Spraying contractors need a battery-powered, multi-rotor spraying drone for fields that a tractor can't enter: wet ground, terraces and tall crops. It is sold through farm machinery dealers, who also repair it, so damaged pieces must come off with ordinary tools. Two people carry it to the field on a pickup, set it up by hand and refill it many times a day. Liquid tank and battery must change without tools.

It works outdoors in rain, dust and crop chemicals, and is hosed down every evening. Contractors already own 14-cell packs' chargers (51.8 V nominal) and buy standard ISO 8169 spray tips, so both must fit. If one drive fails with a full tank, the machine must still come down under control. It is a middle-priced product: cost matters, but a lost day in the season costs the owner more than a dearer part.

| Target or limit | Value |
|---|---|
| Liquid carried | 30 L, 30 kg |
| Hover with full tank | 0.15 h, drawing no more than 8.9 kW |
| Spray rate | at least 9 L/min |
| Swath at working height | at least 6 m |
| Mass with battery, tank empty | at most 42 kg |
| Open, over blade tips, in any direction | at most 3.3 m |
| Height standing, ready to fly | at most 850 mm |
| Floor space folded | at most 1.5 x 1.5 m |
| Hard landing, full tank | twice the weight, on two corners |
| Yearly volume | 300 |

**Design reasoning**

I start with weight, because everything else hangs on it. My budget is 33.55 kg with the battery, so take-off with 30 kg of liquid is 63.55 kg, or 623 N. The failed-drive rule settles the rotor count. Four rotors would fit the 3.3 m limit, but a quadcopter that loses one falls. With six, I can throttle back the rotor opposite the dead one, and four still carry the weight.

**Big, slow rotors**

Six 914 mm propellers sweep 6 x π x 0.457² = 3.94 m². The ideal hover power is then about 5.0 kW, and at 56% overall efficiency the battery gives 8.9 kW. With 762 mm propellers the same sum gives 8.9 x 914/762 = 10.7 kW, so they are out. Each rotor lifts 104 N at 2,800 rpm and needs about 4.3 N·m (1,483 W x 0.85 / 293 rad/s). The 9616 outrunner is rated at 4.5 N·m and peaks at 9, which gives about 220 N. I add a fifth for gusts and design the structure for 265 N at each hub. Direct drive saves a gearbox. Two sealed 6001 bearings, 21 mm apart, carry the shaft; 265 N is small against their static rating of over 2 kN.

The battery holds 51.8 V x 28 Ah = 1,450 Wh. Hover takes 172 A, within the 300 A that plug and power board bear continuously.

**Arms that miss the tank**

The tank wants the middle of the machine, so that the balance holds as it empties. Standing wholly on the deck, with a 396 x 250 mm footprint, 30 L needs 303 mm of height. With its handle that passes 850 mm. So the tank drops through a bay in the deck: about 14 L sits above and 18 L in the well below.

Arms that pointed at the centre would bring their clamps beside this bay, where only 50 mm of plate is left for a 58 x 44 mm clamp set askew. I let the side arms leave at 21° from the corners instead. Neighbouring discs still clear each other by 70 mm at the closest. The frame is two 2.5 mm aluminium 6061-T6 plates, 50 mm apart, with box rails, posts and tube clamps between. Carbon plates would be lighter but dearer. Laser-cut aluminium takes clinch nuts, so pumps and latches are screwed on from outside.

The arm tubes are carbon, 40 x 37 mm. Aluminium tubes with a 2 mm wall would add about 1.4 kg over six arms. At the hinge socket's mouth a side arm sees 265 N x 0.574 m = 152 N·m, or 90 MPa. The aluminium stub in the frame sees 265 x 0.752 = 199 N·m at its clamp, or 92 MPa. That is well below its yield of about 240 MPa; fatigue at its dowel hole is still to be worked out.

**Folding**

Arms that hinge straight down fail at once: a side arm is 666 mm from pin to rotor and its axis is 495 mm above the floor. Folding level fails too, because front and rear side arms would meet beside the tank. I tilt the hinge pins by 13°, so that the rear side pair drops and the front pair rises, and they cross. Side arms swing 118°, nose and tail 92°, after the side arms.

The open joint carries 265 x 0.666 = 176 N·m. I don't want that on an 8 mm pin, so a tongue on the root reaches under a screwed sleeve, which wedges it against the socket. The sleeve's M48 x 3 thread undoes in nine turns by hand, has 5 mm of take-up for wear, and is braked by an O-ring. Roots and sockets start from extrusions, each a ring with a lug bar, which leave less to cut than solid bar would. Stowage clips hold the side arms; spring bolts hold nose and tail. The motor leads run inside the arms, with loose coils that pay out as the joint folds.

**Blades and hubs**

The blades swing on their pivots, so that they tuck in and give way to a knock. At peak thrust the rotor turns at about 4,070 rpm. A 113 g blade with its centre near 185 mm then pulls 0.113 x 426² x 0.185 = 3.8 kN. No blade should turn on a screw thread under that pull, so it turns on a stainless sleeve, held by hub and strap. The blades are moulded in PA6-GF30, two hands, with the thick root cored from below so that it fills without voids. I estimate 53 MPa at the eye, against about 110 MPa for the moist material; a spin test must confirm it.

**Spraying**

Twelve nozzles hang in pairs under the rotors, where the downwash carries the drops into the crop. The row is 1.96 m wide. At 10 L/min each tip passes 0.83 L/min; a size 015 tip gives 0.59 at 0.3 MPa, so it needs 0.6 MPa. I estimate 0.66 MPa at the pump with the hose losses. Two diaphragm pumps, each 5 L/min at 0.7 MPa, cover that. One large pump would leave nothing when it fails. These tips work from about 4 L/min; smaller tips go in the same caps.

The tank is rotationally moulded polyethylene with a 3 mm wall: at 300 a year a blow mould would not pay. Its threaded neck is a separate turned ring, welded on. The canopy is vacuum-formed for the same reason, with 3° of draft. Brackets are laser-cut and bent. The small glass-filled nylon pieces repeat four to eight times in a machine, which pays for moulds.

**Landing**

Here I take the heavier weight that I fear below, 67.8 kg. Twice that is 1,330 N, or 665 N on each of two skid ends. At the very tip, the nearest leg then takes 665 x 508/316 = 1,070 N. Even without help from the cross bar, the 25 x 1.5 mm leg bends at 1,070 x 0.106 = 113 N·m, or 185 MPa, and 6061-T6 bears about 240. The skid sees 665 x 0.192 = 128 N·m, which is 275 MPa in the plain tube and about 283 at its screw hole. That would bend 6061, so the skids are 7075-T6, good for over 450.

**Building and servicing**

Pumps, meter, camera and power board go on the bottom plate first. Rails, clamps and stubs follow, then the top plate closes the box. Gear, arms, drives, hangers and canopy come next; tank, battery and blades last. Dowels set each hinge's tilt, so a dealer can change an arm without a jig. The tank leaves by two spring bolts, a self-closing coupling and a small plug. The outlet filter screws off for rinsing.

People fill the tank among the rotors many times a day, and with the radio alone one wrong touch on it would start them. So a sealed safety button sits on top of the canopy, at the nose. Pressed, it makes the flight controller's output processor hold back the signal to all six motors, whatever the radio says, until it is pressed again. A speed controller without a signal keeps its motor still. The button's lamp shows the lock, and the machine wakes locked whenever the battery is plugged in. The button can only be reached across the discs, so the processor is set to lock by itself as well, each time the motors are disarmed: nobody has to reach in or remember it before a refill. Once the motors are armed the processor ignores the button, so neither a broken lead nor a stuck contact can stop them in the air. All of this is to be tested with the blades off before release.

**Against the brief**

- Liquid: met, about 32 L to the brim for 30 L.
- Hover time and power: at the budget mass, 1,450/8,900 gives 9.8 min. But my estimate of the real mass, with aluminium plates and glass-filled blades, is 37.8 kg. Power then rises to about 9.8 kW and the battery is flat in 8.9 min. I record both as missed until a machine is weighed and flown. Motor torque would also pass its rating slightly, at 4.6 N·m. To cure time and power before release, the rotors must grow beyond 914 x 9.8/8.9 = 1,006 mm, because they, their longer arms and the stronger motors they need add weight too. At 1,050 mm the power is 9.8 x 914/1,050 = 8.5 kW, which leaves 0.4 kW for that weight, but torque grows to 4.6 x 1,050/914 = 5.3 N·m, and six such discs 70 mm apart take 3 x 1,050 + 2 x 70 = 3,290 mm of the 3.3 m, so mass, span and folded size must be worked out again. The battery must grow too: with a fifth kept in reserve, 0.15 h at 8.9 kW takes 1,670 Wh.
- Spray rate: met, 10 L/min by pump rating; the 9 asked need only 0.53 MPa. Swath: to be tested.
- Mass: not shown. 37.8 kg leaves 4.2 kg to the limit, and what the larger rotors, motors and battery take of it must be worked out. Two carriers lift 18.9 kg each; handholds are to be tried.
- Span: met, 2.99 m across opposite side rotors (3.3 m allowed). Height: met, about 762 mm at the edge of the tilted tank cap (limit 850 mm).
- Folded: to be tested; I estimate 1.30 x 1.33 m.
- One drive lost: four rotors must lift 166 N each of their 220 N, so thrust suffices. That takes about 6.9 N·m, well above the 4.5 N·m rating, so how long the motors stand it is to be tested, and the stronger ones must suit it. Control is missing: neighbours turn opposite ways, so the four left can't correct heading and tilt separately. The motors must be canted on their mounts, and the landing worked out and flown.
- Hard landing: the tubes hold; moulded tees and leg sockets are to be tested.
- ISO tips and changes without tools: met, by 15 mm tip seats, spring bolts and hand plugs. Chargers: the 14 cells suit their 51.8 V, but whether their plugs fit is still to be asked.
- Repair with ordinary tools: met, but an arm's tube is bonded into its hinge socket, each speed controller into its motor mount, each stator and upper bearing into its motor base and each magnet ring into its bell, so these are changed together.
- Rain, dust, chemicals and the evening wash: to be tested.
- 300 a year: the processes suit it. Price: not costed; the parts list must be priced before release.

Some weak spots stay open. The folded nose and tail catches bear only 26 N·m, about 50 N at the rotor, and their bolts must be drawn before unfolding; these arms need stowage clips too. No button stops running motors: the radio disarms them, and pulling the battery plug isolates them, but it lies among the discs, so a separate radio stop must be added. A short in the safety button can unlock the motors on the ground; its lamp then shows it, and they stay disarmed until the radio arms them. A second, normally closed contact must expose it. The button is also pressed among the discs to free the motors for flight, and from then until that person stands clear only the radio keeps them still, so he must carry it himself, and the processor must get a delay before it unlocks. The larger rotors aren't in the model yet: it still has the 914 mm propellers.

design.py (build123d, millimetres) builds the pieces and their assembly, and ends with product, the parts list, where each made piece names the folder of its shop programs. Part 1 of 4:

FILE: design.py
"""Six-rotor 30 L crop-spraying drone with folding arms, plug-in tank and twelve nozzles."""

import functools
import math

from build123d import *


# ---------------------------------------------------------------- layout
WHEELBASE = 1900                    # nose rotor to tail rotor
SIDE_ROTOR = (890, 530)
SIDE_SWEEP = 21
ARM_Z = 495                         # arm axes above the floor; the frame's pieces count z from here
END_ARM, SIDE_ARM = 525, 666        # hinge pin to rotor axis
END_FOLD, SIDE_FOLD = 92, 118
HINGE_ROLL = 13                     # the arms cross as they fold: the rear side pair drops, the others rise and lie past their top
TUBE_D, TUBE_BORE = 40, 37
CLEAR = {3: 3.4, 4: 4.5, 5: 5.5, 6: 6.6}
PITCH = {3: 0.5, 4: 0.7, 5: 0.8, 6: 1, 8: 1.25, 12: 1.75}
CLINCH_HOLE, CLINCH_BODY = 5.4, (7.9, 2)        # M4 self-clinching nuts, for screws that are worked from outside the deck
DOWEL, DOWEL_SEAT, DOWEL_HOLE = (5, 8), 4.98, 5.1       # ISO 2338 pins clock each stub tube in its clamp and each root on its stub
DRAFT = 1
DRILL_POINT = 140

# ---------------------------------------------------------------- frame
PLATE_T, DECK_GAP = 2.5, 50
DECK_TOP = DECK_GAP / 2 + PLATE_T
DECK_HALF = [(34, 341), (58, 319), (166, 319), (208, 209), (196, 150)]    # the plates' outline
DECK_CORNER_R = 10
TANK_BAY = (292, 224, 48)           # width, length, corner radius
BAY_KEY, BAY_TRIM = (24, 10), (3, 7, 1.2)       # the tab that lets the tank in one way only; the rubber trim's wall, legs and lip
DECK_WALL_T, DECK_WALL_Y, CHANNEL_X, CHANNEL_SLOT = 6, -116, 159, (14, 39)      # a foam wall shuts the electrics off from the tank's bay
BATTERY_BAY, BATTERY_Y = (204, 134, 8), 200
HATCH, HATCH_Y = (110, 110, 10), -215
CABLE_PORT_D, CABLE_PORTS = 19, [(-90, -135), (90, -135), (-44, -282), (44, -282)]
LEAD_PORT_D, LEAD_PORT = 48, (-143, 147)        # the battery leads' way through the top plate
RAIL_W, RAIL_WALL, RAIL_L, RAIL_X = 24, 2, 380, 184
RAIL_SPACER = (5.3, 8, DECK_GAP)    # takes the leg bolts' pull through the hollow rail
POST_W, POST_AT, SIDE_POST_AT = 12, (78, 313), (-90.5, 38)
CLAMP_W, CLAMP_L, CLAMP_GAP, CLAMP_X, CLAMP_NIP = 58, 44, 1, -108, 0.08
CLAMP_BOLTS = [(x, y) for x in (-14, 14) for y in (-24.5, 24.5)]
STUB_FROM, STUB_TO, STUB_WALL = -130, -22, 2
STUB_PLAY = 0.08                    # the stub's end is turned to slide into the root, past the end of its slit
TRAY, TRAY_T, TRAY_Y, TRAY_SLOT, SPACER_L = (136, 156, 8), 2, -220, (88, 14), 8
TRAY_SCREWS = [(x, y) for x in (-61, 61) for y in (-48, 48)]
CRADLE_T, CRADLE_L, CRADLE_DEPTH, CRADLE_EAR = 2, 100, 99, 32
CRADLE_SCREWS = [(x, y) for x in (-119, 119) for y in (-35, 35)]
BATTERY = (200, 130, 225)           # 14 cells, 28 Ah
# One spring bolt holds battery, tank and the folded nose and tail arms. Its origin is its front screw, and the bolt points along x
LATCH_BODY, LATCH_NOSE, LATCH_FLANGE_T, LATCH_PITCH = (46, 12, 13), 12, 2.5, 26
LATCH_BOLT_D, LATCH_AXIS, LATCH_REACH, LATCH_TRAVEL, LATCH_LEVER_X = 6, (-11.5, 7), 13, 12, -4
BATTERY_LATCH_X, TANK_LATCH_X, LATCH_PLAY = 128, 158, 0.6
BOARD, BOARD_T, BOARD_Y = (150, 110, 5), 2.5, -205
BOARD_SCREWS = [(x, y) for x in (-54, 54) for y in (-49, 49)]        # between the pumps: undone from below, the board slides aft into the tank's bay
# The board's sockets: the middle of the mouth and the way that it faces; beside each, its signal socket
POWER_SOCKETS = {"nose": (0, -55, -90), "front right": (75, -30, 0), "rear right": (75, 0, 0), "tail": (75, 30, 0), "front left": (-75, -30, 180), "rear left": (-75, 0, 180),
                 "accessory": (-75, 30, 180), "right pump": (22, 55, 90), "left pump": (-22, 55, 90), "power module": (-30, -55, -90)}
SIGNAL_SOCKETS = {"nose": (20, -38), "front right": (38, -26), "rear right": (38, -6), "tail": (38, 20), "front left": (-38, -26), "rear left": (-38, -6),
                  "right pump": (37, 44), "left pump": (-37, 44)}
CONTROL_SOCKET, BATTERY_PADS, BATTERY_LEAD_D = (0, -16), [(0, 42), (0, 14)], 11

# ---------------------------------------------------------------- canopy
CANOPY_HALF = [(48, -348), (62, -326), (172, -326), (217, -208), (204, -129)]
CANOPY_CORNERS = [20, 10, 26, 40, 16]
CANOPY_RIM, CANOPY_TOP, CANOPY_WALL, CANOPY_DRAFT, CANOPY_EDGE_R = -20, 42, 2, 3, 7
HUMP = [(-360, 66, 29), (-120, 96, 37)]         # y, half width, height
TURRET_AT = (116, -205)
TURRET = [(33, 30), (26.5, 79), (21.5, 82), (17, 116)]      # radius, z
ARCH_R, CANOPY_SILL, CANOPY_SCREW_Z = 28, DECK_TOP + 2, -13
ARCH_SEAL = (TUBE_D - 0.4, 61, 10)  # foam fills the arches round the three front arms
SILL_SEAL, SILL_SEAL_T, SILL_SEAL_Y = (384, 6, 2), 3, -131.5        # squeezed by a third under the canopy's rear wall
SILL_X, SILL_Y, GROMMET = 199, -146, (6, 10, 6.8)    # the grommet's shank, flange and length
SAFETY_BUTTON, BUTTON_Y, BUTTON_FLAT = (12, 16, 14), -310, (18, 0.8)     # its thread, flange and length; the flat sunk into the roof for it

# ---------------------------------------------------------------- tank
TANK_WALL, SEAT_PAD_T = 3, 2
TANK_SEAT = DECK_TOP + SEAT_PAD_T
TANK_UPPER, TANK_CROWN = (396, 250, 30), (304, 156, 24)     # width, length, corner radius
TANK_SHOULDER, TANK_TOP = 163, 193
TANK_LOWER, TANK_FOOT = (286, 220, 45), (280, 184, 45)
TANK_KEEL, TANK_BILGE = -335, -305
TANK_FLOOR = TANK_KEEL + 0.8        # a flat along the keel, for the outlet
TANK_GROOVE = (44, 6)
TANK_CATCH = (130, 10, 12)          # the grooves that the spring bolts enter: their root from the middle, their height there, the rise of their roof
HANDLE = [(-84, 170), (-52, 257), (143, 257), (196, 150)]
HANDLE_EYE = [(-57, 170), (-35, 229), (131, 229), (166, 160)]
HANDLE_W = 30
NECK_AT, NECK_TILT, NECK_D, FILL_D, NECK_L = (-163, 0, 241), 25, 100, 84, 85
FILLER_L, FILLER_PILOT, STRAINER_SEAT = 24, 2.5, (85, 1.2)
OUTLET_D, OUTLET_BORE, OUTLET_Y, OUTLET_DROP = 40, 24, -55, 34      # under the keel, so that the tank runs dry and lifts out of its bay
OUTLET_THREAD, OUTLET_BOSS_L, OUTLET_GASKET = (32, 2), 18, (24.4, 31.6, 2)      # the filter screws off for its daily rinse
COUPLING_D, COUPLING_SEAT, COUPLING_L = 14, (12, 26), 24
CAP_D, CAP_H, CAP_WALL, CAP_RIBS = 110, 26, 3, 36
CAP_PITCH, CAP_MOUTH = 4, 6         # the cap is off in about three turns
CAP_GASKET_T, CAP_SQUEEZE, VENT_D = 3, 0.9, 10

# ---------------------------------------------------------------- landing gear
LEG_D, SKID_D, BAR_D, GEAR_WALL, SKID_WALL = 25, 20, 16, 1.5, 2
LEG_SPLAY, LEG_Y, SKID_Z, SKID_L, BRACE_Z = 15, 158, 19, 700, 143
SLEEVE_FOAM_D, SLEEVE_FOAM_L = 38, 160
LEG_SOCKET_D, LEG_FLANGE, LEG_FLANGE_T, LEG_SEAT, LEG_SOCKET_L, LEG_VENT_D = 31, (32, 50, 6), 10, 14, 54, 20
LEG_BOLT_Y, LEG_PIN_Z = 19, 40
TEE_WALL, TEE_GAP, TEE_BOSS_D, TEE_BOSS_H, TEE_SCREW, TEE_RUN, TEE_BRANCH = 3, 1, 10, 16, 18, 15, 30
CLIP_POST_H, CLIP_POST_FLOOR, CLIP_POST_BORE = 86, 5, 20
CLIP_MOUTH, CLIP_WALL, CLIP_W, CLIP_COLLAR_W, CLIP_SWIVEL, CLIP_SPIGOT = 34, 6, 32, 20, 18, (10, 4)
RADAR_X, RADAR_DROP, RADAR_HANGER_GAP = 172, 46, 44
RADAR_PLATE, RADAR_PLATE_T, RADAR_Y = (62, 96, 5), 2, -40
RADAR_SCREWS = [(x, y) for x in (-24, 24) for y in (-38, 14)]

# ---------------------------------------------------------------- folding joint: x along the arm from the pin, y toward the pin
HINGE_D, HINGE_BORE, PIN_Y, PIN_D, LUG_R = 50, TUBE_BORE, 40, 8, 14
ROOT_L, LUG_H, LUG_FLANK, EAR_Y = 75, 20, 17, 34
ROOT_SCREWS, ROOT_DOWEL_X = [(x, PIN_Y + LATCH_AXIS[0]) for x in (-34 - LATCH_PITCH, -34)], -47
SLIT_W, SLIT_SAW_D, SLIT_END = 1.5, 40, -38
TONGUE_Y, TONGUE_L, TONGUE_TIP_D, TONGUE_BORE = -7, 48, 48.4, 40.8    # the root's tongue and the socket's back make one cone, which the sleeve wedges shut
CONE_FLAT = 23                      # flats keep the socket's flanks clear of the sleeve, so that it can follow the tongue as this wears
FORK_H, FORK_GAP, FORK_FLOOR, FORK_L, CORNER_R = 45, 22.2, 23, 24, 4.2
HORN_X, HORN_R = (6, 14), 2         # the flat of the lug that the fork's floor lands on when folded
SOCKET_L, TUBE_FROM, BOND_GAP = 92, 4, 0.2
RIVET_X, RIVET_D, RIVET_HEAD = 34, 4.1, 7.5    # two flush rivets clock the tube and back its bond up
CATCH_R, CATCH_TIP_R, CATCH_ANGLE = 20, 12, 180 - END_FOLD      # the ears' tips reach so far from the pin: folded, they stand close before the spring bolt's housing
CATCH_HOLE = (6.4, 12)              # in the lower ear, for the spring bolt
LOCK_THREAD, LOCK_PITCH, LOCK_FROM, LOCK_L, LOCK_TRAVEL = 48, 3, 22, 70, 27    # M48 x 3
SOCKET_THREAD_FROM, LOCK_TAKE_UP = 56, 5        # the sleeve can run so far past its seat as new
LOCK_RING, LOCK_RING_X, LOCK_GROOVE_W, LOCK_LAND_D = (45, 2), 52, 3, 47.6       # an O-ring keeps the sleeve from shaking loose
LOCK_D, LOCK_RIB_D, LOCK_RIBS, LOCK_RIB_W = 56, 61, 6, 7
LOCK_WAIST_D, LOCK_WAIST = 58.5, (29, 80)
BUSH_D, BUSH_L, BUSH_FLANGE = 10, 9.5, (15, 1)
LEAD_BUSH_BORE, LEAD_BUSH_L, LEAD_BUSH_GAP = 31, 12, 0.5        # round-lipped bushes carry the leads over the joint's edges

# ---------------------------------------------------------------- power unit: z from the arm's axis, x outward from the rotor's axis
MOUNT_W, MOUNT_FROM, MOUNT_TO, MOUNT_LOW, MOUNT_TOP, MOUNT_WALL = 56, -100, 42, 22, 50, 3
MOUNT_BANDS, BAND_L = (-44, 34), 16
MOUNT_POCKET_TO, MOUNT_BOSS_R, MOUNT_POCKET_R = 31, 4.5, 5.2    # the controller's bay
MOUNT_SCREWS = [(x, y) for x in MOUNT_BANDS for y in (-24, 24)]
BASE_SCREWS = [(x, y) for x in (-10, 16) for y in (-23.5, 23.5)]
COVER_SCREWS = [(-78, -24), (-78, 24)]
CABLE_X, CABLE_D, CABLE_GROMMET = -82, 25, (1.5, 12)      # an XT90 plug passes; the grommet's wall and length
CAP_FLANGE, CAP_PAD, CAP_RING_D = 9, (20, 30), 47
COVER_T, COVER_HUMP, COVER_HUMP_X = 2, (38, 38, 22), -79
BASE_D, BASE_SEAT_D, BASE_RIM, BASE_BOSS, BASE_TUBE_D, BASE_TOP = 102, 84, (52.3, 53.5, 55), (69, 57), 36, 79
DRAIN_D, DRAIN_R, PHASE_D, PHASE_X, PHASE_LEAD_D = 5, 38.5, 12, -27.3, 4.4
BEARING = (12, 28, 8)               # 6001, sealed on both sides
STATOR_D, STATOR_H, STATOR_Z, STATOR_TEETH = 96, 16, 62, 36    # a 9616 stator
RING_D, RING_WALL, RING_Z, MAGNETS, MAGNET_T, AIR_GAP = 104, 1.6, (57, 83), 42, 2, 0.4
BELL_CEILING, BELL_TOP, BELL_PILOT = 84, 91, (19.95, 93)
BELL_VENTS, BELL_VENT_W = 14, 10
SHAFT_HEAD, BEARING_SLIP, SHAFT_PRESS = (18, 2), 0.01, 0.035    # ground: g5 in the bearings, tight in the bell
SEAT_PRESS, SEAT_PLAY, SEAT_FLOAT = 0.01, 0.02, 0.2     # the lower bearing is pressed home; the upper one finds its own place and is bonded there
HUB_BAR, HUB_BORE, HUB_BLOCK_W, HUB_GAP, STRAP_T = (28, 10), 20, 24, 15.5, 4
PIVOT_THREAD, PIVOT_D, PIVOT_SEAT = 8, 12, 2    # each blade turns on a sleeve that sits so deep in the hub and takes the pull off the thread
STRAP_RELIEF = 0.4                  # the strap is clamped on the two sleeves alone, clear of the centre block
EYE_D, EYE_BUSH_L, BLADE_WASHER = 15, 12, (12.2, 24, 1)
HUB_SCREWS = [(x, y) for x in (-10, 10) for y in (-17.5, 17.5)]
PIVOT_X, BLADE_SWING = 40, 92
PROP_D, BLADE_ROOT_D, BLADE_ROOT_T, BLADE_CUFF = 914, 34, 13, 18
# radius, chord, leading edge ahead of the span, thickness, pitch angle, and how much of the root's full section is left
BLADE = [(54, 31, 15.5, 11.4, 0, 1), (74, 40, 18, 10.2, 6, 0.6), (95, 54, 22, 7.6, 14, 0.15), (125, 68, 26, 5.2, 17.5, 0), (155, 71, 27, 5.1, 17.5, 0),
         (220, 60, 23, 5, 14, 0), (300, 48, 19, 4, 11, 0), (380, 37, 15, 3, 8.5, 0), (435, 29, 12, 2.4, 7.5, 0), (PROP_D / 2, 19, 7, 1.9, 7, 0)]
# Root and shank are cored from below, so that they mould without voids: four slots round the eye, and rows of (y, from, to, slots)
BLADE_SKIN, CORE_W, CORE_RIB, CORE_R, CORE_ARC = 3.2, 2, 2, 12, (58, 46, 66)        # the first arc's start, each one's angle, their pitch
BLADE_CORES = [(-17, 29, 54, 2), (-11.6, 9.5, 68, 4), (-5.8, 10, 76, 5), (0, 11, 80, 4), (5.8, 10, 80, 5), (11.6, 9.5, 76, 4), (16, 41, 66, 2)]
TRAILING_EDGE, CAMBER = 0.9, 0.03    # the edge is thick enough to fill in the mould
LENS_D, LENS_H, LENS_WALL, LENS_EAR, LENS_FLANGE_T, LENS_RIBS = 43, 22, 2, 25.5, 3, 12
LAMP_BOARD_D, LAMP_KEY, LAMP_BOARD_T, LAMP_GASKET_T, LAMP_PAD_Y = 36, (21, 6), 1.6, 1, 2.5

# ---------------------------------------------------------------- spray hanger
HANGER_X, FOOT_SCREW_X = -28, 16
FOOT_D, FOOT_T, FOOT_BOSS_D, FOOT_L = 44, 3, 19, 26
STEM_D, STEM_L, STEM_FLATS = 14, 103, (11, 16)          # the flats key the yoke, and take a spanner above it
STEM_THREAD, STEM_THREAD_L, STEM_NECK = 12, 21, 9
NOZZLE_X, YOKE_W, YOKE_WALL, YOKE_DROP, YOKE_DEPTH = 116, 18, 2.5, 24, 18
YOKE_CROWN, YOKE_COLLAR, YOKE_EYE_Z, HANGER_TEE_Y, HANGER_TEE_Z = 4, 6, -48, 14.5, 16    # the hose tee stands beside the stem
NOZZLE_THREAD, NOZZLE_FLATS, NOZZLE_SPIGOT, NOZZLE_L, TIP_GASKET = (10, 1), 8.6, 32, 34, (5, 15, 1.5)      # M10 x 1 with two flats
NOZZLE_CAP_D, NOZZLE_CAP_H, NOZZLE_CAP_ROOM = 24, 18, 14
TIP_FLANGE, TIP_D, TIP_FLATS = (15, 2), 12, 10      # ISO 8169 spray tip; the cap's slot holds its fan along the yoke
END_TIES, SIDE_TIES = (-330, -200), (-410, -250)

# ---------------------------------------------------------------- under the nose
PUMP_AT = (96, -240)
PUMP_SCREWS = [(x, y) for x in (-32, 32) for y in (-2, 24)]
PUMP_PAD, PUMP_PAD_Y, PUMP_PAD_T, PUMP_AXIS, PUMP_PORT, UNIT_FOOT_T = (78, 44, 4), 11, 2.5, -32, (42, -42), 5
PUMP_SPACER = (4.3, 7, 2)           # the screws seat on these, with the pad squeezed by a fifth
CAMERA_Y, CAMERA_BRACKET, CAMERA_DROP = -298, (40, 28, 56, 2), 44   # the bracket's width, foot, leg and thickness
CAMERA_SCREWS = [(-12, 19), (12, 19)]
METER_Y, METER_SCREWS = -230, [(-26, 0), (26, 0)]


# ================================================================ sketches and bodies that several pieces use
def sin(degrees):
    return math.sin(math.radians(degrees))


def cos(degrees):
    return math.cos(math.radians(degrees))


def tan(degrees):
    return math.tan(math.radians(degrees))


ON_FLOOR = (Align.CENTER, Align.CENTER, Align.MIN)
HANGING = (Align.CENTER, Align.CENTER, Align.MAX)


def outline(points, radii=0):
    """A polygon with a radius at each corner."""
    radii = radii if isinstance(radii, list) else [radii] * len(points)
    if sum(a[0] * b[1] - a[1] * b[0] for a, b in zip(points, points[1:] + points[:1])) < 0:
        points, radii = points[::-1], radii[::-1]
    with BuildSketch() as sketch:
        Polygon(*points, align=None)
        for corner, radius in zip(points, radii):
            if radius:
                fillet(sketch.vertices().sort_by_distance((*corner, 0))[0], radius)
    return sketch.sketch


def rounded(size, inset=0):
    """A rectangle of (width, length, corner radius), less an inset all round."""
    with BuildSketch() as sketch:
        RectangleRounded(size[0] - 2 * inset, size[1] - 2 * inset, size[2] - inset)
    return sketch.sketch


def turned(points, radii=0):
    """The half section of a round piece, from (radius, z) corners."""
    return Plane.XZ * outline(points, radii)


def level(z):
    return Plane.XY.offset(z)


def across(x):
    return Plane.YZ.offset(x)


def blend(rows, count):
    """Rows at even steps on curves that pass through the given ones and never overshoot them."""
    steps = [b[0] - a[0] for a, b in zip(rows, rows[1:])]
    rates = [[(v - u) / h for u, v in zip(a, b)] for a, b, h in zip(rows, rows[1:], steps)]
    slopes = [rates[0], *([2 * p * q / (p + q) if p * q > 0 else 0 for p, q in zip(a, b)] for a, b in zip(rates, rates[1:])), rates[-1]]
    out = []
    for i in range(count):
        x = rows[0][0] + sum(steps) * i / (count - 1)
        k = max(j for j in range(len(steps)) if rows[j][0] <= x)
        t, h = (x - rows[k][0]) / steps[k], steps[k]
        out.append([(1 + 2 * t) * (1 - t) ** 2 * a + t * (1 - t) ** 2 * h * p + t * t * (3 - 2 * t) * b + t * t * (t - 1) * h * q
                    for a, b, p, q in zip(rows[k], rows[k + 1], slopes[k], slopes[k + 1])])
    return out


# ================================================================ canopy
def canopy_roof(y, half_width, height, drop):
    """Section across the canopy: flat wings that sweep up into the hump."""
    def z(x):
        return CANOPY_TOP + height * math.log1p(math.exp(9 * (1 - (x / half_width) ** 2))) / 9

    points = [(x, z(x) - drop * math.hypot(1, z(x + 0.5) - z(x - 0.5))) for x in range(-240, 241, 8)]
    with BuildSketch(Plane.XZ.offset(-y)) as sketch:
        with BuildLine():
            add(Edge.make_spline([Vector(*p) for p in points], parameters=list(range(len(points)))))
            Polyline(points[-1], (240, -100), (-240, -100), points[0])
        make_face()
    return sketch.sketch


@functools.cache
def canopy_body(wall, below=0):
    """The canopy as a solid, a wall inside its skin and reaching below its rim."""
    corners = CANOPY_HALF + [(-x, y) for x, y in reversed(CANOPY_HALF)]
    plan = outline(corners, CANOPY_CORNERS + CANOPY_CORNERS[::-1]).face().outer_wire()
    height = 120
    foot, head = (Face(plan.offset_2d(-inset) if inset else plan) for inset in (wall - below * tan(CANOPY_DRAFT), wall + height * tan(CANOPY_DRAFT)))
    with BuildPart() as turret:
        (r0, z0), (r1, z1), (r2, z2), (r3, z3) = TURRET
        revolve(turned([(0, z0), (r0 - wall, z0), (r1 - wall, z1 - wall * 0.7), (r2 - wall, z2 - wall * 0.7), (r3 - wall, z3 - wall), (0, z3 - wall)],
                       [0, 0, 4 - wall, 2 + wall, 6 - wall, 0]), Axis.Z)
    with BuildPart() as body:
        loft([level(CANOPY_RIM - below) * foot, level(CANOPY_RIM + height) * head], ruled=True)
        loft([canopy_roof(*row, wall) for row in HUMP], ruled=True, mode=Mode.INTERSECT)
        fillet(body.faces().sort_by(Axis.Z)[-1].edges(), CANOPY_EDGE_R - wall)
        with Locations(TURRET_AT, (-TURRET_AT[0], TURRET_AT[1])):
            add(turret.part)
        fillet(body.edges(Select.NEW), 3 + wall)
    return body.part


# ================================================================ tank
NECK = Plane(Pos(*NECK_AT) * Rot(0, -NECK_TILT, 0))


CATCH_FLOOR = -DECK_TOP - LATCH_AXIS[1] - LATCH_BOLT_D / 2 - LATCH_PLAY


def tank_groove(face, wall):
    """An upright groove's section, in the face that lies at that y."""
    width, depth = TANK_GROOVE
    return outline([(-width / 2 - wall / 2 - 3, face + 3), (width / 2 + wall / 2 + 3, face + 3), (width / 2 + wall / 2 - depth, face - depth), (-width / 2 - wall / 2 + depth, face - depth)],
                   [0, 0, 4 + wall, 4 + wall])


def tank_catch(wall):
    """The section of the groove along each side, whose floor the spring bolt holds down."""
    root, height, rise = TANK_CATCH
    floor, roof, out = CATCH_FLOOR - wall, CATCH_FLOOR + height + 0.4 * wall, root + 2 * rise - wall
    return outline([(root - wall, floor), (out, floor), (out, roof + 2 * rise), (root - wall, roof)], [3 + wall, 0, 0, 3 + wall])


@functools.cache
def tank_body(wall):
    """The tank as a solid, a wall inside its skin."""
    with BuildPart() as upper:
        sloped = wall * 0.3
        loft([level(TANK_SEAT + wall) * rounded(TANK_UPPER, wall), level(TANK_SHOULDER - sloped * 2) * rounded(TANK_UPPER, wall),
              level(TANK_TOP - wall) * rounded(TANK_CROWN, sloped)], ruled=True)
        rims = upper.edges().filter_by(Plane.XY).group_by(Axis.Z)
        fillet(rims[0], 8 - wall)
        for z in (TANK_SHOULDER - sloped * 2, TANK_TOP - wall):
            fillet([e for e in upper.edges().filter_by(Plane.XY) if abs(e.center().Z - z) < 0.01], 14 - wall)
        for turn in (0, 180):
            extrude(Rot(0, 0, turn) * tank_groove(TANK_UPPER[1] / 2 - wall, wall), TANK_TOP, mode=Mode.SUBTRACT)
    with BuildPart() as lower:
        low, high = TANK_KEEL - 10, TANK_SEAT + 20
        loft([level(low) * rounded(TANK_FOOT, wall), level(high) * rounded(TANK_LOWER, wall)], ruled=True)
        reach = TANK_LOWER[0] / 2 + 20
        sag = (TANK_BILGE - TANK_KEEL) * (2 * reach / TANK_FOOT[0]) ** 2
        with BuildSketch(Plane.XZ):
            with BuildLine():
                ThreePointArc((-reach, TANK_KEEL + wall * 1.1 + sag), (0, TANK_KEEL + wall), (reach, TANK_KEEL + wall * 1.1 + sag))
                Polyline((reach, TANK_KEEL + wall * 1.1 + sag), (reach, TANK_TOP), (-reach, TANK_TOP), (-reach, TANK_KEEL + wall * 1.1 + sag))
            make_face()
        extrude(amount=reach, both=True, mode=Mode.INTERSECT)
        fillet(lower.faces().sort_by(Axis.Z)[0].edges(), 14 - wall)
        split(bisect_by=level(TANK_FLOOR + wall))
        lean = (TANK_LOWER[1] - TANK_FOOT[1]) / 2 / (high - low)
        loft([level(z) * Rot(0, 0, 180) * tank_groove(TANK_FOOT[1] / 2 + lean * (z - low) - wall, wall) for z in (low, high)], ruled=True, mode=Mode.SUBTRACT)
        for turn in (0, 180):
            extrude(Rot(0, 0, turn) * (Plane.XZ * tank_catch(wall)), reach, both=True, mode=Mode.SUBTRACT)
            fillet(lower.edges(Select.NEW), 5 - wall)
    with BuildPart() as handle:
        with BuildSketch(Plane.XZ) as side:
            add(outline(HANDLE[:3] + [HANDLE[3], (HANDLE[3][0] - 10, 120), (HANDLE[0][0], 120)], [0, 20, 20, 20, 0, 0]))
            add(outline(HANDLE_EYE, [0, 12, 12, 0]), mode=Mode.SUBTRACT)
            if wall:
                offset(amount=-wall)
        extrude(amount=HANDLE_W / 2 - wall, both=True)
        fillet([e for e in handle.edges().filter_by(Plane.XZ) if e.bounding_box().max.Z > TANK_TOP], 7 - wall)
    with BuildPart() as neck:
        revolve(turned([(0, -NECK_L), (NECK_D / 2 - wall, -NECK_L), (NECK_D / 2 - wall, -FILLER_L - wall), (0, -FILLER_L - wall)], [0, 0, 5.5 - wall, 0]), Axis.Z)
    with BuildPart() as body:
        add(upper.part)
        for limb in (lower.part, handle.part, NECK.location * neck.part):
            add(limb)
            fillet(body.edges(Select.NEW), 2 + wall)
    return body.part


# ================================================================ propeller blade: the pivot at the origin, the span along x
def airfoil(radius, chord, lead, thickness, pitch, full):
    """Points from the trailing edge over the back to the leading edge, and under the face back again."""
    points = []
    for k in range(-8, 9):
        u = 1 - cos(90 * k / 8)
        foil = 5 * (0.2969 * u ** 0.5 - 0.126 * u - 0.3516 * u ** 2 + 0.2843 * u ** 3 - 0.1036 * u ** 4)
        half = thickness * ((1 - full) * foil + full / 2 * (1 - min(abs(2 * u - 1), 1) ** 2.5) ** 0.4) + TRAILING_EDGE / 2 * u
        y, z = lead - chord * u, 4 * CAMBER * min(pitch / 7, 1) * chord * u * (1 - u) - math.copysign(half, k)
        points.append(Vector(radius - PIVOT_X, y * cos(pitch) - z * sin(pitch), y * sin(pitch) + z * cos(pitch)))
    return points


BLADE_SECTIONS = [airfoil(*row) for row in blend(BLADE, 28)]


def blade_root():
    half = BLADE_ROOT_D / 2
    with BuildSketch() as sketch:
        Circle(half)
        add(outline([(0, -half), (BLADE_CUFF, 0.8 - half), (BLADE_CUFF, half - 0.8), (0, half)]))
    return sketch.sketch


@functools.cache
def blade_body():
    with BuildPart() as blade:
        loft([Face(Wire([Edge.make_spline(p, parameters=list(range(len(p)))), Edge.make_line(p[-1], p[0])])) for p in BLADE_SECTIONS])
        extrude(blade_root(), BLADE_ROOT_T / 2, both=True, taper=DRAFT)
    return blade.part


@functools.cache
def blade_cores():
    """The slots, up to a skin under the blade's back."""
    start, angle, pitch = CORE_ARC
    with BuildSketch(level(-BLADE_ROOT_T)) as slots:
        for k in range(4):
            with BuildLine(mode=Mode.PRIVATE) as path:
                CenterArc((0, 0), CORE_R, start + k * pitch, angle)
            SlotArc(path.edge(), CORE_W + 0.2)
        for y, first, last, count in BLADE_CORES:
            step = (last - first + CORE_RIB) / count
            with Locations(((first + last) / 2, y)):
                with GridLocations(step, 0, count, 1):
                    SlotOverall(step - CORE_RIB + 0.2, CORE_W + 0.2)
    with BuildPart() as cores:
        extrude(slots.sketch, 2 * BLADE_ROOT_T, dir=(0, 0, 1), taper=0.6)
        add(Pos(0, 0, -BLADE_SKIN) * blade_body(), mode=Mode.INTERSECT)
    return cores.part


@functools.cache
def make_ccw_blade():
    # Blades are weighed and paired to 0.2 g, and each rotor is balanced with its pair.
    with BuildPart() as blade:
        add(blade_body())
        add(blade_cores(), mode=Mode.SUBTRACT)
        Cylinder(EYE_D / 2, BLADE_ROOT_T, mode=Mode.SUBTRACT)
    return blade.part


def make_cw_blade():
    with BuildPart() as blade:
        add(make_ccw_blade())
        mirror(about=Plane.XZ, mode=Mode.REPLACE)
    return blade.part


# ================================================================ where the arms and legs stand
FRAME = Pos(0, 0, ARM_Z)


class Arm:
    """One arm: its places in the product, and the pose of its propeller and hanger."""

    def __init__(self, name, rotor, heading, side, rise, spin, prop, yoke, stow):
        self.name, self.side, self.spin, self.stow, self.end = name, side, spin, stow, rotor[0] == 0
        self.length, self.fold, self.ties = (END_ARM, END_FOLD, END_TIES) if self.end else (SIDE_ARM, SIDE_FOLD, SIDE_TIES)
        self.motor = FRAME * Pos(*rotor) * Rot(0, 0, heading)
        self.level = self.motor * Pos(-self.length, 0, 0)
        self.roll = side * rise * HINGE_ROLL
        self.upright = self.level * Rot(self.roll, 0, 0)
        self.hinge = self.upright * Rot(90 - 90 * side, 0, 0)
        self.pin = self.upright * Pos(0, side * PIN_Y, 0)
        self.prop = prop - heading
        self.rotor = self.motor * Rot(0, 0, self.prop)
        self.blades = [self.rotor * Rot(0, 0, turn) * Pos(PIVOT_X, 0, HUB_FLOOR) for turn in (0, 180)]
        self.hanger = self.motor * Pos(HANGER_X, 0, -CAP_PAD[1])
        self.stem = self.hanger * Pos(0, 0, -FOOT_L - STEM_NECK) * Rot(0, 0, yoke - heading)
        self.yoke = self.stem * Pos(0, 0, YOKE_CROWN - STEM_L)
        self.tee = self.yoke * Rot(0, 0, 0 if rotor[1] < 0 else 180) * Pos(0, HANGER_TEE_Y, HANGER_TEE_Z)
        self.nozzles = [self.yoke * Rot(0, 0, turn) * Pos(NOZZLE_X, 0, YOKE_EYE_Z) for turn in (0, 180)]
        self.lamp = self.motor * Pos(MOUNT_TO, 0, 0) * Rot(0, 90, 0)
        self.folded = self.hinge * Pos(0, PIN_Y, 0) * Rot(0, 0, self.fold) * Pos(0, -PIN_Y, 0)


HUB_FLOOR = BELL_TOP + HUB_BAR[1]
# name, rotor, heading, side of the pin (1: left), rise when folded, spin (1: anticlockwise), angles of propeller and yoke, and of the stowed blades to the arm
ARMS = [Arm("nose", (0, -WHEELBASE / 2), -90, 1, 1, 1, 0, 0, 180),
        Arm("front right", (SIDE_ROTOR[0], -SIDE_ROTOR[1]), -SIDE_SWEEP, 1, 1, -1, 57, -SIDE_SWEEP, -165),
        Arm("rear right", SIDE_ROTOR, SIDE_SWEEP, -1, -1, 1, -57, 0, 122),
        Arm("tail", (0, WHEELBASE / 2), 90, 1, 1, -1, -3, 0, -150),
        Arm("rear left", (-SIDE_ROTOR[0], SIDE_ROTOR[1]), 180 - SIDE_SWEEP, 1, -1, 1, 46, 0, -122),
        Arm("front left", (-SIDE_ROTOR[0], -SIDE_ROTOR[1]), 180 + SIDE_SWEEP, -1, 1, -1, -64, SIDE_SWEEP, 165)]
NOSE, FRONT_RIGHT, REAR_RIGHT, TAIL, REAR_LEFT, FRONT_LEFT = ARMS


def point(place, *at):
    """A point of a place, in the product."""
    return list((place * Pos(*at)).position)


def way(place, *direction):
    """A direction of a place, in the product."""
    return list((place * Pos(*direction)).position - place.position)


def plan(place):
    return place.position.X, place.position.Y


CLAMP_BOLT_PLACES = [arm.level * Pos(CLAMP_X + x, y, 0) for arm in ARMS for x, y in CLAMP_BOLTS]
# A post's x axis points out of the frame; the first four carry the canopy, the last two the battery's latches.
POSTS = [*(FRAME * Pos(side * POST_AT[0], -POST_AT[1]) * Rot(0, 0, -90) for side in (1, -1)),
         *(arm.level * Pos(SIDE_POST_AT[0], arm.side * SIDE_POST_AT[1]) for arm in (FRONT_RIGHT, FRONT_LEFT)),
         *(FRAME * Pos(side * POST_AT[0], POST_AT[1]) * Rot(0, 0, 90) for side in (1, -1)),
         *(FRAME * Pos(side * BATTERY_LATCH_X, BATTERY_Y) * Rot(0, 0, 90 - 90 * side) for side in (1, -1))]
CANOPY_FIXINGS = [post * Pos(POST_W / 2 + GROMMET[2], 0, CANOPY_SCREW_Z) * Rot(0, 90, 0) for post in POSTS[:4]]
LEG_TOPS = [(side * RAIL_X, y) for side in (1, -1) for y in (-LEG_Y, LEG_Y)]
LEG_BOLTS = [(x, y + offset) for x, y in LEG_TOPS for offset in (-LEG_BOLT_Y, LEG_BOLT_Y)]
LEGS = [FRAME * Pos(x, y, -DECK_TOP) * Rot(0, 0, 0 if x > 0 else 180) * Rot(0, -LEG_SPLAY, 0) for x, y in LEG_TOPS]
LEG_REACH = (ARM_Z - DECK_TOP - SKID_Z) / cos(LEG_SPLAY)
BRACE_REACH = (ARM_Z - DECK_TOP - BRACE_Z) / cos(LEG_SPLAY)
SKID_X, BRACE_X = RAIL_X + LEG_REACH * sin(LEG_SPLAY), RAIL_X + BRACE_REACH * sin(LEG_SPLAY)
LEG_L = round(LEG_REACH - LEG_SEAT - SKID_D / 2 - 0.5)
BRACE_L, BAR_L = 2 * LEG_Y - LEG_D - 1, round(2 * BRACE_X - SKID_D - 1)
PUMPS = [FRAME * Pos(side * PUMP_AT[0], PUMP_AT[1], -DECK_TOP - PUMP_SPACER[2]) for side in (1, -1)]
ANTENNAS = [(side * TURRET_AT[0], TURRET_AT[1]) for side in (1, -1)]
FLIP = Rot(180, 0, 0)
BATTERY_LATCHES = [post * Pos(0, 0, DECK_TOP) * Rot(0, 0, 180) for post in POSTS[-2:]]
TANK_LATCHES = [FRAME * Pos(side * TANK_LATCH_X, 0, -DECK_TOP) * Rot(0, 0, 90 + 90 * side) * FLIP for side in (1, -1)]
FOLD_LATCHES = [arm.hinge * Pos(*ROOT_SCREWS[1], -LUG_H / 2) * FLIP for arm in (NOSE, TAIL)]
FOLD_LATCH_DROP = ROOT_SCREWS[1][0] + LATCH_NOSE + LATCH_REACH + LUG_R      # with the arm open, the bolt rides on the socket's ear, so far pushed back
LATCH_SCREWS = [Pos(0, 0, 0), Pos(-LATCH_PITCH, 0, 0)]


def shifted(points, x=0, y=0):
    return [(a + x, b + y) for a, b in points]


# ================================================================ holes
def pilot_depth(thread, depth):
    """How far the tap drill's full diameter goes under a blind thread."""
    return depth + 2 * PITCH[thread]


def tapped(thread, depth):
    """A blind tapped hole with its drill's point, from z = 0 down."""
    core, floor = (thread - PITCH[thread]) / 2, -pilot_depth(thread, depth)
    with BuildPart() as hole:
        revolve(turned([(0, 0), (thread / 2, 0), (thread / 2, -depth), (core, -depth), (core, floor), (0, floor - core / tan(DRILL_POINT / 2))]), Axis.Z)
    return hole.part


def bored(diameter, top_diameter, height):
    """A straight or drafted hole, from z = 0 up."""
    with BuildPart() as hole:
        revolve(turned([(0, 0), (diameter / 2, 0), (top_diameter / 2, height), (0, height)]), Axis.Z)
    return hole.part


# ================================================================ frame
def deck_outline():
    right = [(x, -y) for x, y in DECK_HALF] + DECK_HALF[::-1]
    return outline(right + [(-x, -y) for x, y in right], DECK_CORNER_R)


DECK_HOLES = {CLEAR[4]: [plan(p) for p in POSTS], CLEAR[5]: [plan(p) for p in CLAMP_BOLT_PLACES] + LEG_BOLTS}
TOP_HOLES = {**DECK_HOLES, CLEAR[3]: shifted(TRAY_SCREWS, y=TRAY_Y), CLEAR[6]: ANTENNAS}
BOTTOM_M4 = shifted(CRADLE_SCREWS, y=BATTERY_Y) + shifted(CAMERA_SCREWS, y=CAMERA_Y)
BOTTOM_HOLES = {**DECK_HOLES, CLEAR[4]: DECK_HOLES[CLEAR[4]] + BOTTOM_M4, CLEAR[3]: shifted(BOARD_SCREWS, y=BOARD_Y)}
TOP_CLINCHES = [plan(latch * LATCH_SCREWS[1]) for latch in BATTERY_LATCHES]
BOTTOM_CLINCHES = [*(plan(p * Pos(*at)) for p in PUMPS for at in PUMP_SCREWS), *shifted(METER_SCREWS, y=METER_Y), *(plan(latch * at) for latch in TANK_LATCHES for at in LATCH_SCREWS)]
TRAY_HOLES = {CLEAR[3]: TRAY_SCREWS}


def battery_bay():
    return Pos(0, BATTERY_Y) * rounded(BATTERY_BAY)


def keyed_bay():
    (width, reach), edge = BAY_KEY, -TANK_BAY[1] / 2
    with BuildSketch() as bay:
        add(rounded(TANK_BAY))
        with Locations((0, edge)):
            RectangleRounded(width, 2 * reach, 4, mode=Mode.SUBTRACT)
        fillet([v for v in bay.vertices() if abs(abs(v.X) - width / 2) < 0.01 and abs(v.Y - edge) < 0.01], 4)
    return bay.sketch


def top_windows():
    return [rounded(TANK_BAY), battery_bay(), Pos(0, HATCH_Y) * rounded(HATCH), Pos(*LEAD_PORT) * Circle(LEAD_PORT_D / 2)]


def bottom_windows():
    return [keyed_bay(), battery_bay(), *(Pos(*at) * Circle(CABLE_PORT_D / 2) for at in CABLE_PORTS)]


def tray_windows():
    return [Pos(side * 46, 0) * Rot(0, 0, 90) * SlotOverall(*TRAY_SLOT) for side in (1, -1)]


def flat_piece(edge, thickness, holes, windows=()):
    with BuildPart() as plate:
        with BuildSketch():
            add(edge)
            for window in windows:
                add(window, mode=Mode.SUBTRACT)
            for diameter, places in holes.items():
                with Locations(*places):
                    Circle(diameter / 2, mode=Mode.SUBTRACT)
        extrude(amount=thickness)
    return plate.part


def make_top_plate():
    return flat_piece(deck_outline(), PLATE_T, {**TOP_HOLES, CLINCH_HOLE: TOP_CLINCHES}, top_windows())


def make_bottom_plate():
    return flat_piece(deck_outline(), PLATE_T, {**BOTTOM_HOLES, CLINCH_HOLE: BOTTOM_CLINCHES}, bottom_windows())


def make_electronics_tray():
    return flat_piece(rounded(TRAY), TRAY_T, TRAY_HOLES, tray_windows())


RAIL_HOLES, RAIL_HOLE_D = [y for x, y in LEG_BOLTS if x > 0], RAIL_SPACER[1] + 0.1
RAIL_RELIEF_D = CLINCH_BODY[0] + 2.1        # over the nut of the tank's latch


def make_side_rail():
    with BuildPart() as rail:
        with BuildSketch(Plane.XZ):
            RectangleRounded(RAIL_W, DECK_GAP, RAIL_WALL)
            Rectangle(RAIL_W - 2 * RAIL_WALL, DECK_GAP - 2 * RAIL_WALL, mode=Mode.SUBTRACT)
        extrude(amount=RAIL_L / 2, both=True)
        with Locations(*[(0, y) for y in RAIL_HOLES]):
            Cylinder(RAIL_HOLE_D / 2, DECK_GAP, mode=Mode.SUBTRACT)
        Cylinder(RAIL_RELIEF_D / 2, DECK_GAP, align=HANGING, mode=Mode.SUBTRACT)
    return rail.part


POST_THREAD_L = 6.5


def make_frame_post():
    with BuildPart() as post:
        Box(POST_W, POST_W, DECK_GAP)
        with Locations(Pos(0, 0, DECK_GAP / 2), Pos(0, 0, -DECK_GAP / 2) * Rot(180, 0, 0)):
            add(tapped(4, POST_THREAD_L), mode=Mode.SUBTRACT)
        with Locations(Pos(0, 0, CANOPY_SCREW_Z) * Rot(0, 90, 0)):
            Cylinder(3 / 2, POST_W, mode=Mode.SUBTRACT)
    return post.part


def clamp_section():
    with BuildSketch() as section:
        add(outline([(-CLAMP_W / 2, CLAMP_GAP / 2), (CLAMP_W / 2, CLAMP_GAP / 2), (CLAMP_W / 2, DECK_GAP / 2), (-CLAMP_W / 2, DECK_GAP / 2)], 0.5))
        Circle((TUBE_D - CLAMP_NIP) / 2, mode=Mode.SUBTRACT)
    return section.sketch


def make_tube_clamp():
    with BuildPart() as clamp:
        extrude(across(-CLAMP_L / 2) * clamp_section(), CLAMP_L)
        with Locations(*CLAMP_BOLTS):
            Cylinder(CLEAR[5] / 2, DECK_GAP, mode=Mode.SUBTRACT)
        Cylinder(DOWEL_SEAT / 2, DECK_GAP, mode=Mode.SUBTRACT)
    return clamp.part


STUB_SEAT = [((TUBE_D - STUB_PLAY) / 2, STUB_TO), ((TUBE_D - STUB_PLAY) / 2, -ROOT_L), (TUBE_D / 2, -ROOT_L - 0.4)]


def stub_tube(roll):
    """Its two pin holes stand at a right angle plus the hinge's roll to each other."""
    with BuildPart() as tube:
        add(about_arm([(TUBE_D / 2 - STUB_WALL, STUB_TO), *STUB_SEAT, (TUBE_D / 2, STUB_FROM), (TUBE_D / 2 - STUB_WALL, STUB_FROM)]))
        with Locations((CLAMP_X, 0, 0)):
            Cylinder(DOWEL_HOLE / 2, TUBE_D, align=HANGING, mode=Mode.SUBTRACT)
        with Locations(Pos(ROOT_DOWEL_X, 0, 0) * Rot(roll + 90, 0, 0)):
            Cylinder(DOWEL_HOLE / 2, 2 * TUBE_D, mode=Mode.SUBTRACT)
    return tube.part


def make_stub_tube():
    return stub_tube(HINGE_ROLL)


def make_left_stub_tube():
    return stub_tube(-HINGE_ROLL)


def deck_wall_outline():
    """The wall from rail to rail, with a slot over a sill for the leads at each end."""
    with BuildSketch() as sketch:
        Rectangle(2 * RAIL_X - RAIL_W, DECK_GAP)
        with Locations((CHANNEL_X, DECK_GAP / 2), (-CHANNEL_X, DECK_GAP / 2)):
            RectangleRounded(CHANNEL_SLOT[0], 2 * CHANNEL_SLOT[1], 2, mode=Mode.SUBTRACT)
    return sketch.sketch


def make_deck_wall():
    return flat_piece(deck_wall_outline(), DECK_WALL_T, {})


def make_sill_seal():
    return flat_piece(rounded(SILL_SEAL), SILL_SEAL_T, {})


def arch_seal_outline():
    """Round toward +x, which is up, and straight down the arch's flanks to below the canopy's rim."""
    with BuildSketch() as sketch:
        Circle(ARCH_SEAL[1] / 2)
        Rectangle(ARCH_SEAL[1] / 2, ARCH_SEAL[1], align=(Align.MAX, Align.CENTER))
        fillet(sketch.vertices().group_by(Axis.X)[0], 8)
    return sketch.sketch


ARCH_SEAL_HOLES = {ARCH_SEAL[0]: [(0, 0)]}


def make_arch_seal():
    return flat_piece(arch_seal_outline(), ARCH_SEAL[2], ARCH_SEAL_HOLES)


CRADLE_WINDOW, CRADLE_HOLES = (140, 50, 12), [*CRADLE_SCREWS, (BATTERY_LATCH_X, 0), (-BATTERY_LATCH_X, 0)]

def make_battery_cradle():
    inner, t = BATTERY_BAY[0] / 2, CRADLE_T
    half = [(inner + t, -CRADLE_DEPTH), (inner + t, -t), (inner + t + CRADLE_EAR, -t), (inner + t + CRADLE_EAR, 0), (inner, 0), (inner, t - CRADLE_DEPTH)]
    radii = [2 * t, t, 0, 0, 2 * t, t]
    with BuildPart() as cradle:
        extrude(Plane.XZ * outline(half + [(-x, z) for x, z in half[::-1]], radii + radii[::-1]), CRADLE_L / 2, both=True)
        with Locations(*CRADLE_HOLES):
            Cylinder(CLEAR[4] / 2, t, align=HANGING, mode=Mode.SUBTRACT)
        extrude(level(-CRADLE_DEPTH) * rounded(CRADLE_WINDOW), t, mode=Mode.SUBTRACT)
    return cradle.part


def make_camera_bracket():
    width, foot, leg, t = CAMERA_BRACKET
    with BuildPart() as bracket:
        extrude(Plane.YZ * outline([(0, 0), (0, -leg), (t, -leg), (t, -t), (foot, -t), (foot, 0)], [2 * t, 0, 0, t, 0, 0]), width / 2, both=True)
        with Locations(*CAMERA_SCREWS):
            Cylinder(CLEAR[4] / 2, t, align=HANGING, mode=Mode.SUBTRACT)
        with Locations(*[Pos(x, t / 2, -CAMERA_DROP) * Rot(90, 0, 0) for x, _ in CAMERA_SCREWS]):
            Cylinder(CLEAR[3] / 2, t, mode=Mode.SUBTRACT)
    return bracket.part


def make_power_board():
    return flat_piece(rounded(BOARD), BOARD_T, {3.2: BOARD_SCREWS})


MODULE_PAD, SEAT_PAD, MODULE_PAD_T = (44, 30, 3), (24, 190, 4), 2


def make_module_pad():
    return flat_piece(rounded(MODULE_PAD), MODULE_PAD_T, {})


def make_seat_pad():
    return flat_piece(rounded(SEAT_PAD), SEAT_PAD_T, {})


PUMP_PAD_HOLES = {PUMP_SPACER[1] - 0.2: shifted(PUMP_SCREWS, y=-PUMP_PAD_Y)}


def make_pump_pad():
    return flat_piece(rounded(PUMP_PAD), PUMP_PAD_T, PUMP_PAD_HOLES)


# ================================================================ canopy and tank
def arch():
    with BuildSketch() as sketch:
        Circle(ARCH_R)
        Rectangle(2 * ARCH_R, 2 * ARCH_R, align=(Align.CENTER, Align.MAX))
    return sketch.sketch


def sill():
    return outline([(-SILL_X, 2 * CANOPY_RIM), (SILL_X, 2 * CANOPY_RIM), (SILL_X, CANOPY_SILL), (-SILL_X, CANOPY_SILL)], [0, 0, 6.5, 6.5])


CANOPY_ARCHES = [FRAME.inverse() * arm.level * Pos(-ROOT_L, 0, 0) for arm in (NOSE, FRONT_RIGHT, FRONT_LEFT)]
CANOPY_HOLES = [FRAME.inverse() * fixing for fixing in CANOPY_FIXINGS]
ROOF_SLOPE = (HUMP[1][2] - HUMP[0][2]) / (HUMP[1][0] - HUMP[0][0])      # along the hump's crest
BUTTON_SEAT = (Pos(0, BUTTON_Y, CANOPY_TOP + HUMP[0][2] + ROOF_SLOPE * (BUTTON_Y - HUMP[0][0]))
               * Rot(math.degrees(math.atan(ROOF_SLOPE)), 0, 0) * Pos(0, 0, -BUTTON_FLAT[1]))


def make_canopy():
    with BuildPart() as canopy:
        add(canopy_body(0))
        add(canopy_body(CANOPY_WALL, 5), mode=Mode.SUBTRACT)
        for place in CANOPY_ARCHES:
            extrude(place * (across(0) * arch()), 16, both=True, mode=Mode.SUBTRACT)
        extrude(Plane.XZ.offset(-SILL_Y) * sill(), -30, mode=Mode.SUBTRACT)     # where the frame's plates pass
        with Locations(*CANOPY_HOLES):
            Cylinder(GROMMET[0] / 2 + 0.1, 12, mode=Mode.SUBTRACT)
        with Locations(BUTTON_SEAT):
            Cylinder(BUTTON_FLAT[0] / 2 + 1, CANOPY_WALL, align=HANGING)
            Cylinder(BUTTON_FLAT[0] / 2, 5, align=ON_FLOOR, mode=Mode.SUBTRACT)
            Cylinder(SAFETY_BUTTON[0] / 2 + 0.2, 12, mode=Mode.SUBTRACT)
    return canopy.part


OUTLET = Plane((0, OUTLET_Y, TANK_FLOOR), x_dir=(1, 0, 0), z_dir=(0, 0, -1))


def make_tank():
    with BuildPart() as tank:
        add(tank_body(0))
        add(tank_body(TANK_WALL), mode=Mode.SUBTRACT)
        with Locations(NECK.offset(-FILLER_L)):
            Cylinder(FILL_D / 2, 4 * TANK_WALL, mode=Mode.SUBTRACT)
        with Locations(OUTLET):
            Cylinder(OUTLET_BORE / 2, 4 * TANK_WALL, mode=Mode.SUBTRACT)
    return tank.part


def grip_ribs(radius, count, size, z, height):
    """Upright ribs round a cap, drafted toward +z."""
    with BuildPart() as ribs:
        with Locations((0, 0, z)):
            with PolarLocations(radius, count):
                Cone(size, size - height * tan(DRAFT) * 1.2, height, align=ON_FLOOR)
    return ribs.part


FILLER_BORE = FILL_D - 4
FILLER_SKIN = [(NECK_D / 2 - 2.5, 0), (NECK_D / 2, -2.5), (NECK_D / 2, -FILLER_L)]
FILLER_MOUTH = [(STRAINER_SEAT[0] / 2, 0), (STRAINER_SEAT[0] / 2, -STRAINER_SEAT[1]), (FILLER_BORE / 2, -STRAINER_SEAT[1])]     # the strainer lies under the rim that the gasket seals on
FILLER_FOOT = [(FILL_D / 2 - 0.6, -FILLER_L - FILLER_PILOT), (FILL_D / 2 - 0.2, 0.4 - FILLER_L - FILLER_PILOT), (FILL_D / 2 - 0.2, -FILLER_L), (NECK_D / 2, -FILLER_L)]


def make_filler_ring():
    # The neck's thread is a turned ring, spin-welded on
    with BuildPart() as filler:
        revolve(turned([*FILLER_MOUTH[::-1], *FILLER_SKIN[:-1], *FILLER_FOOT[::-1], (FILLER_BORE / 2, FILLER_FOOT[0][1])]), Axis.Z)
    return filler.part


CAP_SKIRT, CAP_CORE, GASKET_SEAT = CAP_H - CAP_WALL, NECK_D - 1.08 * CAP_PITCH, 2
CAP_GASKET = (FILLER_BORE - 2, CAP_CORE - 0.2)


def tank_cap_blank():
    # z = 0 is the ceiling
    outer = NECK_D / 2 + 2
    with BuildPart() as cap:
        revolve(turned([(VENT_D / 2, -CAP_SKIRT), (outer + 0.5, -CAP_SKIRT), (outer, CAP_WALL), (VENT_D / 2, CAP_WALL)], [0, 0, 3, 0]), Axis.Z)
        add(grip_ribs(CAP_D / 2 - 3, CAP_RIBS, 2.2, -CAP_SKIRT, CAP_SKIRT - 1))
        with Locations((0, 0, -CAP_SKIRT)):
            add(bored(CAP_CORE - 0.1, CAP_CORE - 0.6, CAP_SKIRT), mode=Mode.SUBTRACT)
            add(bored(NECK_D + 0.8, NECK_D + 0.6, CAP_MOUTH), mode=Mode.SUBTRACT)
    return cap.part


def make_tank_cap():
    with BuildPart() as cap:
        add(tank_cap_blank())
        with Locations((0, 0, -GASKET_SEAT)):
            Cylinder(NECK_D / 2, CAP_SKIRT, align=HANGING, mode=Mode.SUBTRACT)
    return cap.part


def ring(inner, outer, height):
    with BuildPart() as piece:
        Cylinder(outer / 2, height, align=ON_FLOOR)
        Cylinder(inner / 2, height, align=ON_FLOOR, mode=Mode.SUBTRACT)
    return piece.part


def make_cap_gasket():
    return ring(*CAP_GASKET, CAP_GASKET_T)


# ================================================================ landing gear
def make_leg_socket():
    # z along the leg; the top face leans by the leg's splay
    top = Plane(Rot(0, LEG_SPLAY, 0))
    with BuildPart() as socket:
        extrude(level(-LEG_FLANGE_T) * rounded(LEG_FLANGE), 2 * LEG_FLANGE_T)
        with Locations((0, 0, -LEG_FLANGE_T)):
            Cylinder(LEG_SOCKET_D / 2, LEG_SOCKET_L - LEG_FLANGE_T, align=HANGING)
        revolve(turned([(0, LEG_FLANGE_T), (0, -LEG_SOCKET_L), *leg_socket_bore(), (LEG_VENT_D / 2, LEG_FLANGE_T)]), Axis.Z, mode=Mode.SUBTRACT)
        split(bisect_by=top, keep=Keep.BOTTOM)
        with Locations(top.location * Pos(0, LEG_BOLT_Y), top.location * Pos(0, -LEG_BOLT_Y)):
            Cylinder(5 / 2, 3 * LEG_FLANGE_T, mode=Mode.SUBTRACT)
        with Locations(Pos(0, 0, -LEG_PIN_Z) * Rot(90, 0, 0)):
            Cylinder(CLEAR[4] / 2, LEG_SOCKET_D, mode=Mode.SUBTRACT)
    return socket.part


def leg_socket_bore():
    bore = LEG_D / 2 + 0.1
    return [(bore + 0.6, -LEG_SOCKET_L), (bore, 0.6 - LEG_SOCKET_L), (bore, -LEG_SEAT), (LEG_VENT_D / 2, -LEG_SEAT)]


def gear_tube(diameter, length, holes, wall=GEAR_WALL):
    """A tube along z, with cross holes at (z, angle from x)."""
    with BuildPart() as tube:
        Cylinder(diameter / 2, length)
        Cylinder(diameter / 2 - wall, length, mode=Mode.SUBTRACT)
        with Locations(*[Pos(0, 0, z) * Rot(0, 0, angle) * Rot(0, 90, 0) for z, angle in holes]):
            Cylinder(CLEAR[4] / 2, diameter + 1, mode=Mode.SUBTRACT)
    return tube.part


LEG_MIDDLE = LEG_SEAT + LEG_L / 2
LEG_TUBE = (LEG_D, LEG_L, [(LEG_MIDDLE - LEG_PIN_Z, 90), (LEG_MIDDLE - BRACE_REACH, 0), (LEG_MIDDLE - LEG_REACH + SKID_D / 2 + TEE_SCREW, 0)])
SKID_TUBE = (SKID_D, SKID_L, [(end * LEG_Y, LEG_SPLAY) for end in (1, -1)], SKID_WALL)
BRACE_TUBE = (SKID_D, BRACE_L, [(0, 90), *((end * (LEG_Y - LEG_D / 2 - TEE_SCREW), LEG_SPLAY) for end in (1, -1))])
BAR_TUBE = (BAR_D, BAR_L, [(end * (BRACE_X - SKID_D / 2 - TEE_SCREW), 0) for end in (1, -1)])


def make_leg():
    return gear_tube(*LEG_TUBE)


def make_skid():
    return gear_tube(*SKID_TUBE)


def make_side_brace():
    return gear_tube(*BRACE_TUBE)


def make_cross_bar():
    return gear_tube(*BAR_TUBE)


def make_skid_sleeve():
    return ring(SKID_D, SLEEVE_FOAM_D, SLEEVE_FOAM_L)


SKID_TEE, BRACE_TEE, BAR_TEE = (SKID_D, LEG_D), (LEG_D, SKID_D), (SKID_D, BAR_D)    # run, branch


def tee_screws(run):
    """One screw goes through each tube."""
    return [(0, 0), (0, run / 2 + TEE_SCREW)]


def tee_room(run, branch):
    """The two tubes that a tee holds: the run along x, the branch along y."""
    with BuildPart() as room:
        Cylinder(run / 2, 100, rotation=(0, 90, 0))
        Cylinder(branch / 2, 60, rotation=(-90, 0, 0), align=ON_FLOOR)
    return room.part


def tee_half(run, branch):
    half_run, reach = branch / 2 + TEE_RUN, run / 2 + TEE_BRANCH
    with BuildPart() as tee:
        Cylinder(run / 2 + TEE_WALL, 100, rotation=(0, 90, 0))
        with Locations((0, -TEE_WALL, 0)):
            Cylinder(branch / 2 + TEE_WALL, 60, rotation=(-90, 0, 0), align=ON_FLOOR)
        web = [(half_run - 2, 0), (half_run - 2, run / 2 + TEE_WALL), (branch / 2 + 1, reach - 6)]
        extrude(outline(web + [(-x, y) for x, y in web[::-1]]), TEE_GAP / 2 + TEE_WALL, taper=DRAFT)
        with Locations(*tee_screws(run)):
            Cone(TEE_BOSS_D / 2 + 0.3, TEE_BOSS_D / 2, TEE_BOSS_H, align=ON_FLOOR)
            Cylinder(CLEAR[4] / 2, TEE_BOSS_H, align=ON_FLOOR, mode=Mode.SUBTRACT)
        extrude(level(TEE_GAP / 2) * outline([(-half_run, -30), (half_run, -30), (half_run, reach), (-half_run, reach)]), 20, taper=DRAFT, mode=Mode.INTERSECT)
        add(tee_room(run, branch), mode=Mode.SUBTRACT)
    return tee.part


def make_skid_tee():
    return tee_half(*SKID_TEE)


def make_brace_tee():
    return tee_half(*BRACE_TEE)


def make_bar_tee():
    return tee_half(*BAR_TEE)


def make_clip_post():
    with BuildPart() as post:
        revolve(turned([(CLEAR[5] / 2, 0), (LEG_D / 2, 0), (LEG_D / 2, CLIP_POST_H - 0.8), (LEG_D / 2 - 0.8, CLIP_POST_H), (CLIP_POST_BORE / 2, CLIP_POST_H),
                        (CLIP_POST_BORE / 2, CLIP_POST_FLOOR), (CLEAR[5] / 2, CLIP_POST_FLOOR)]), Axis.Z)
    return post.part


HANGER_W, HANGER_EAR = 10, (9, 16)
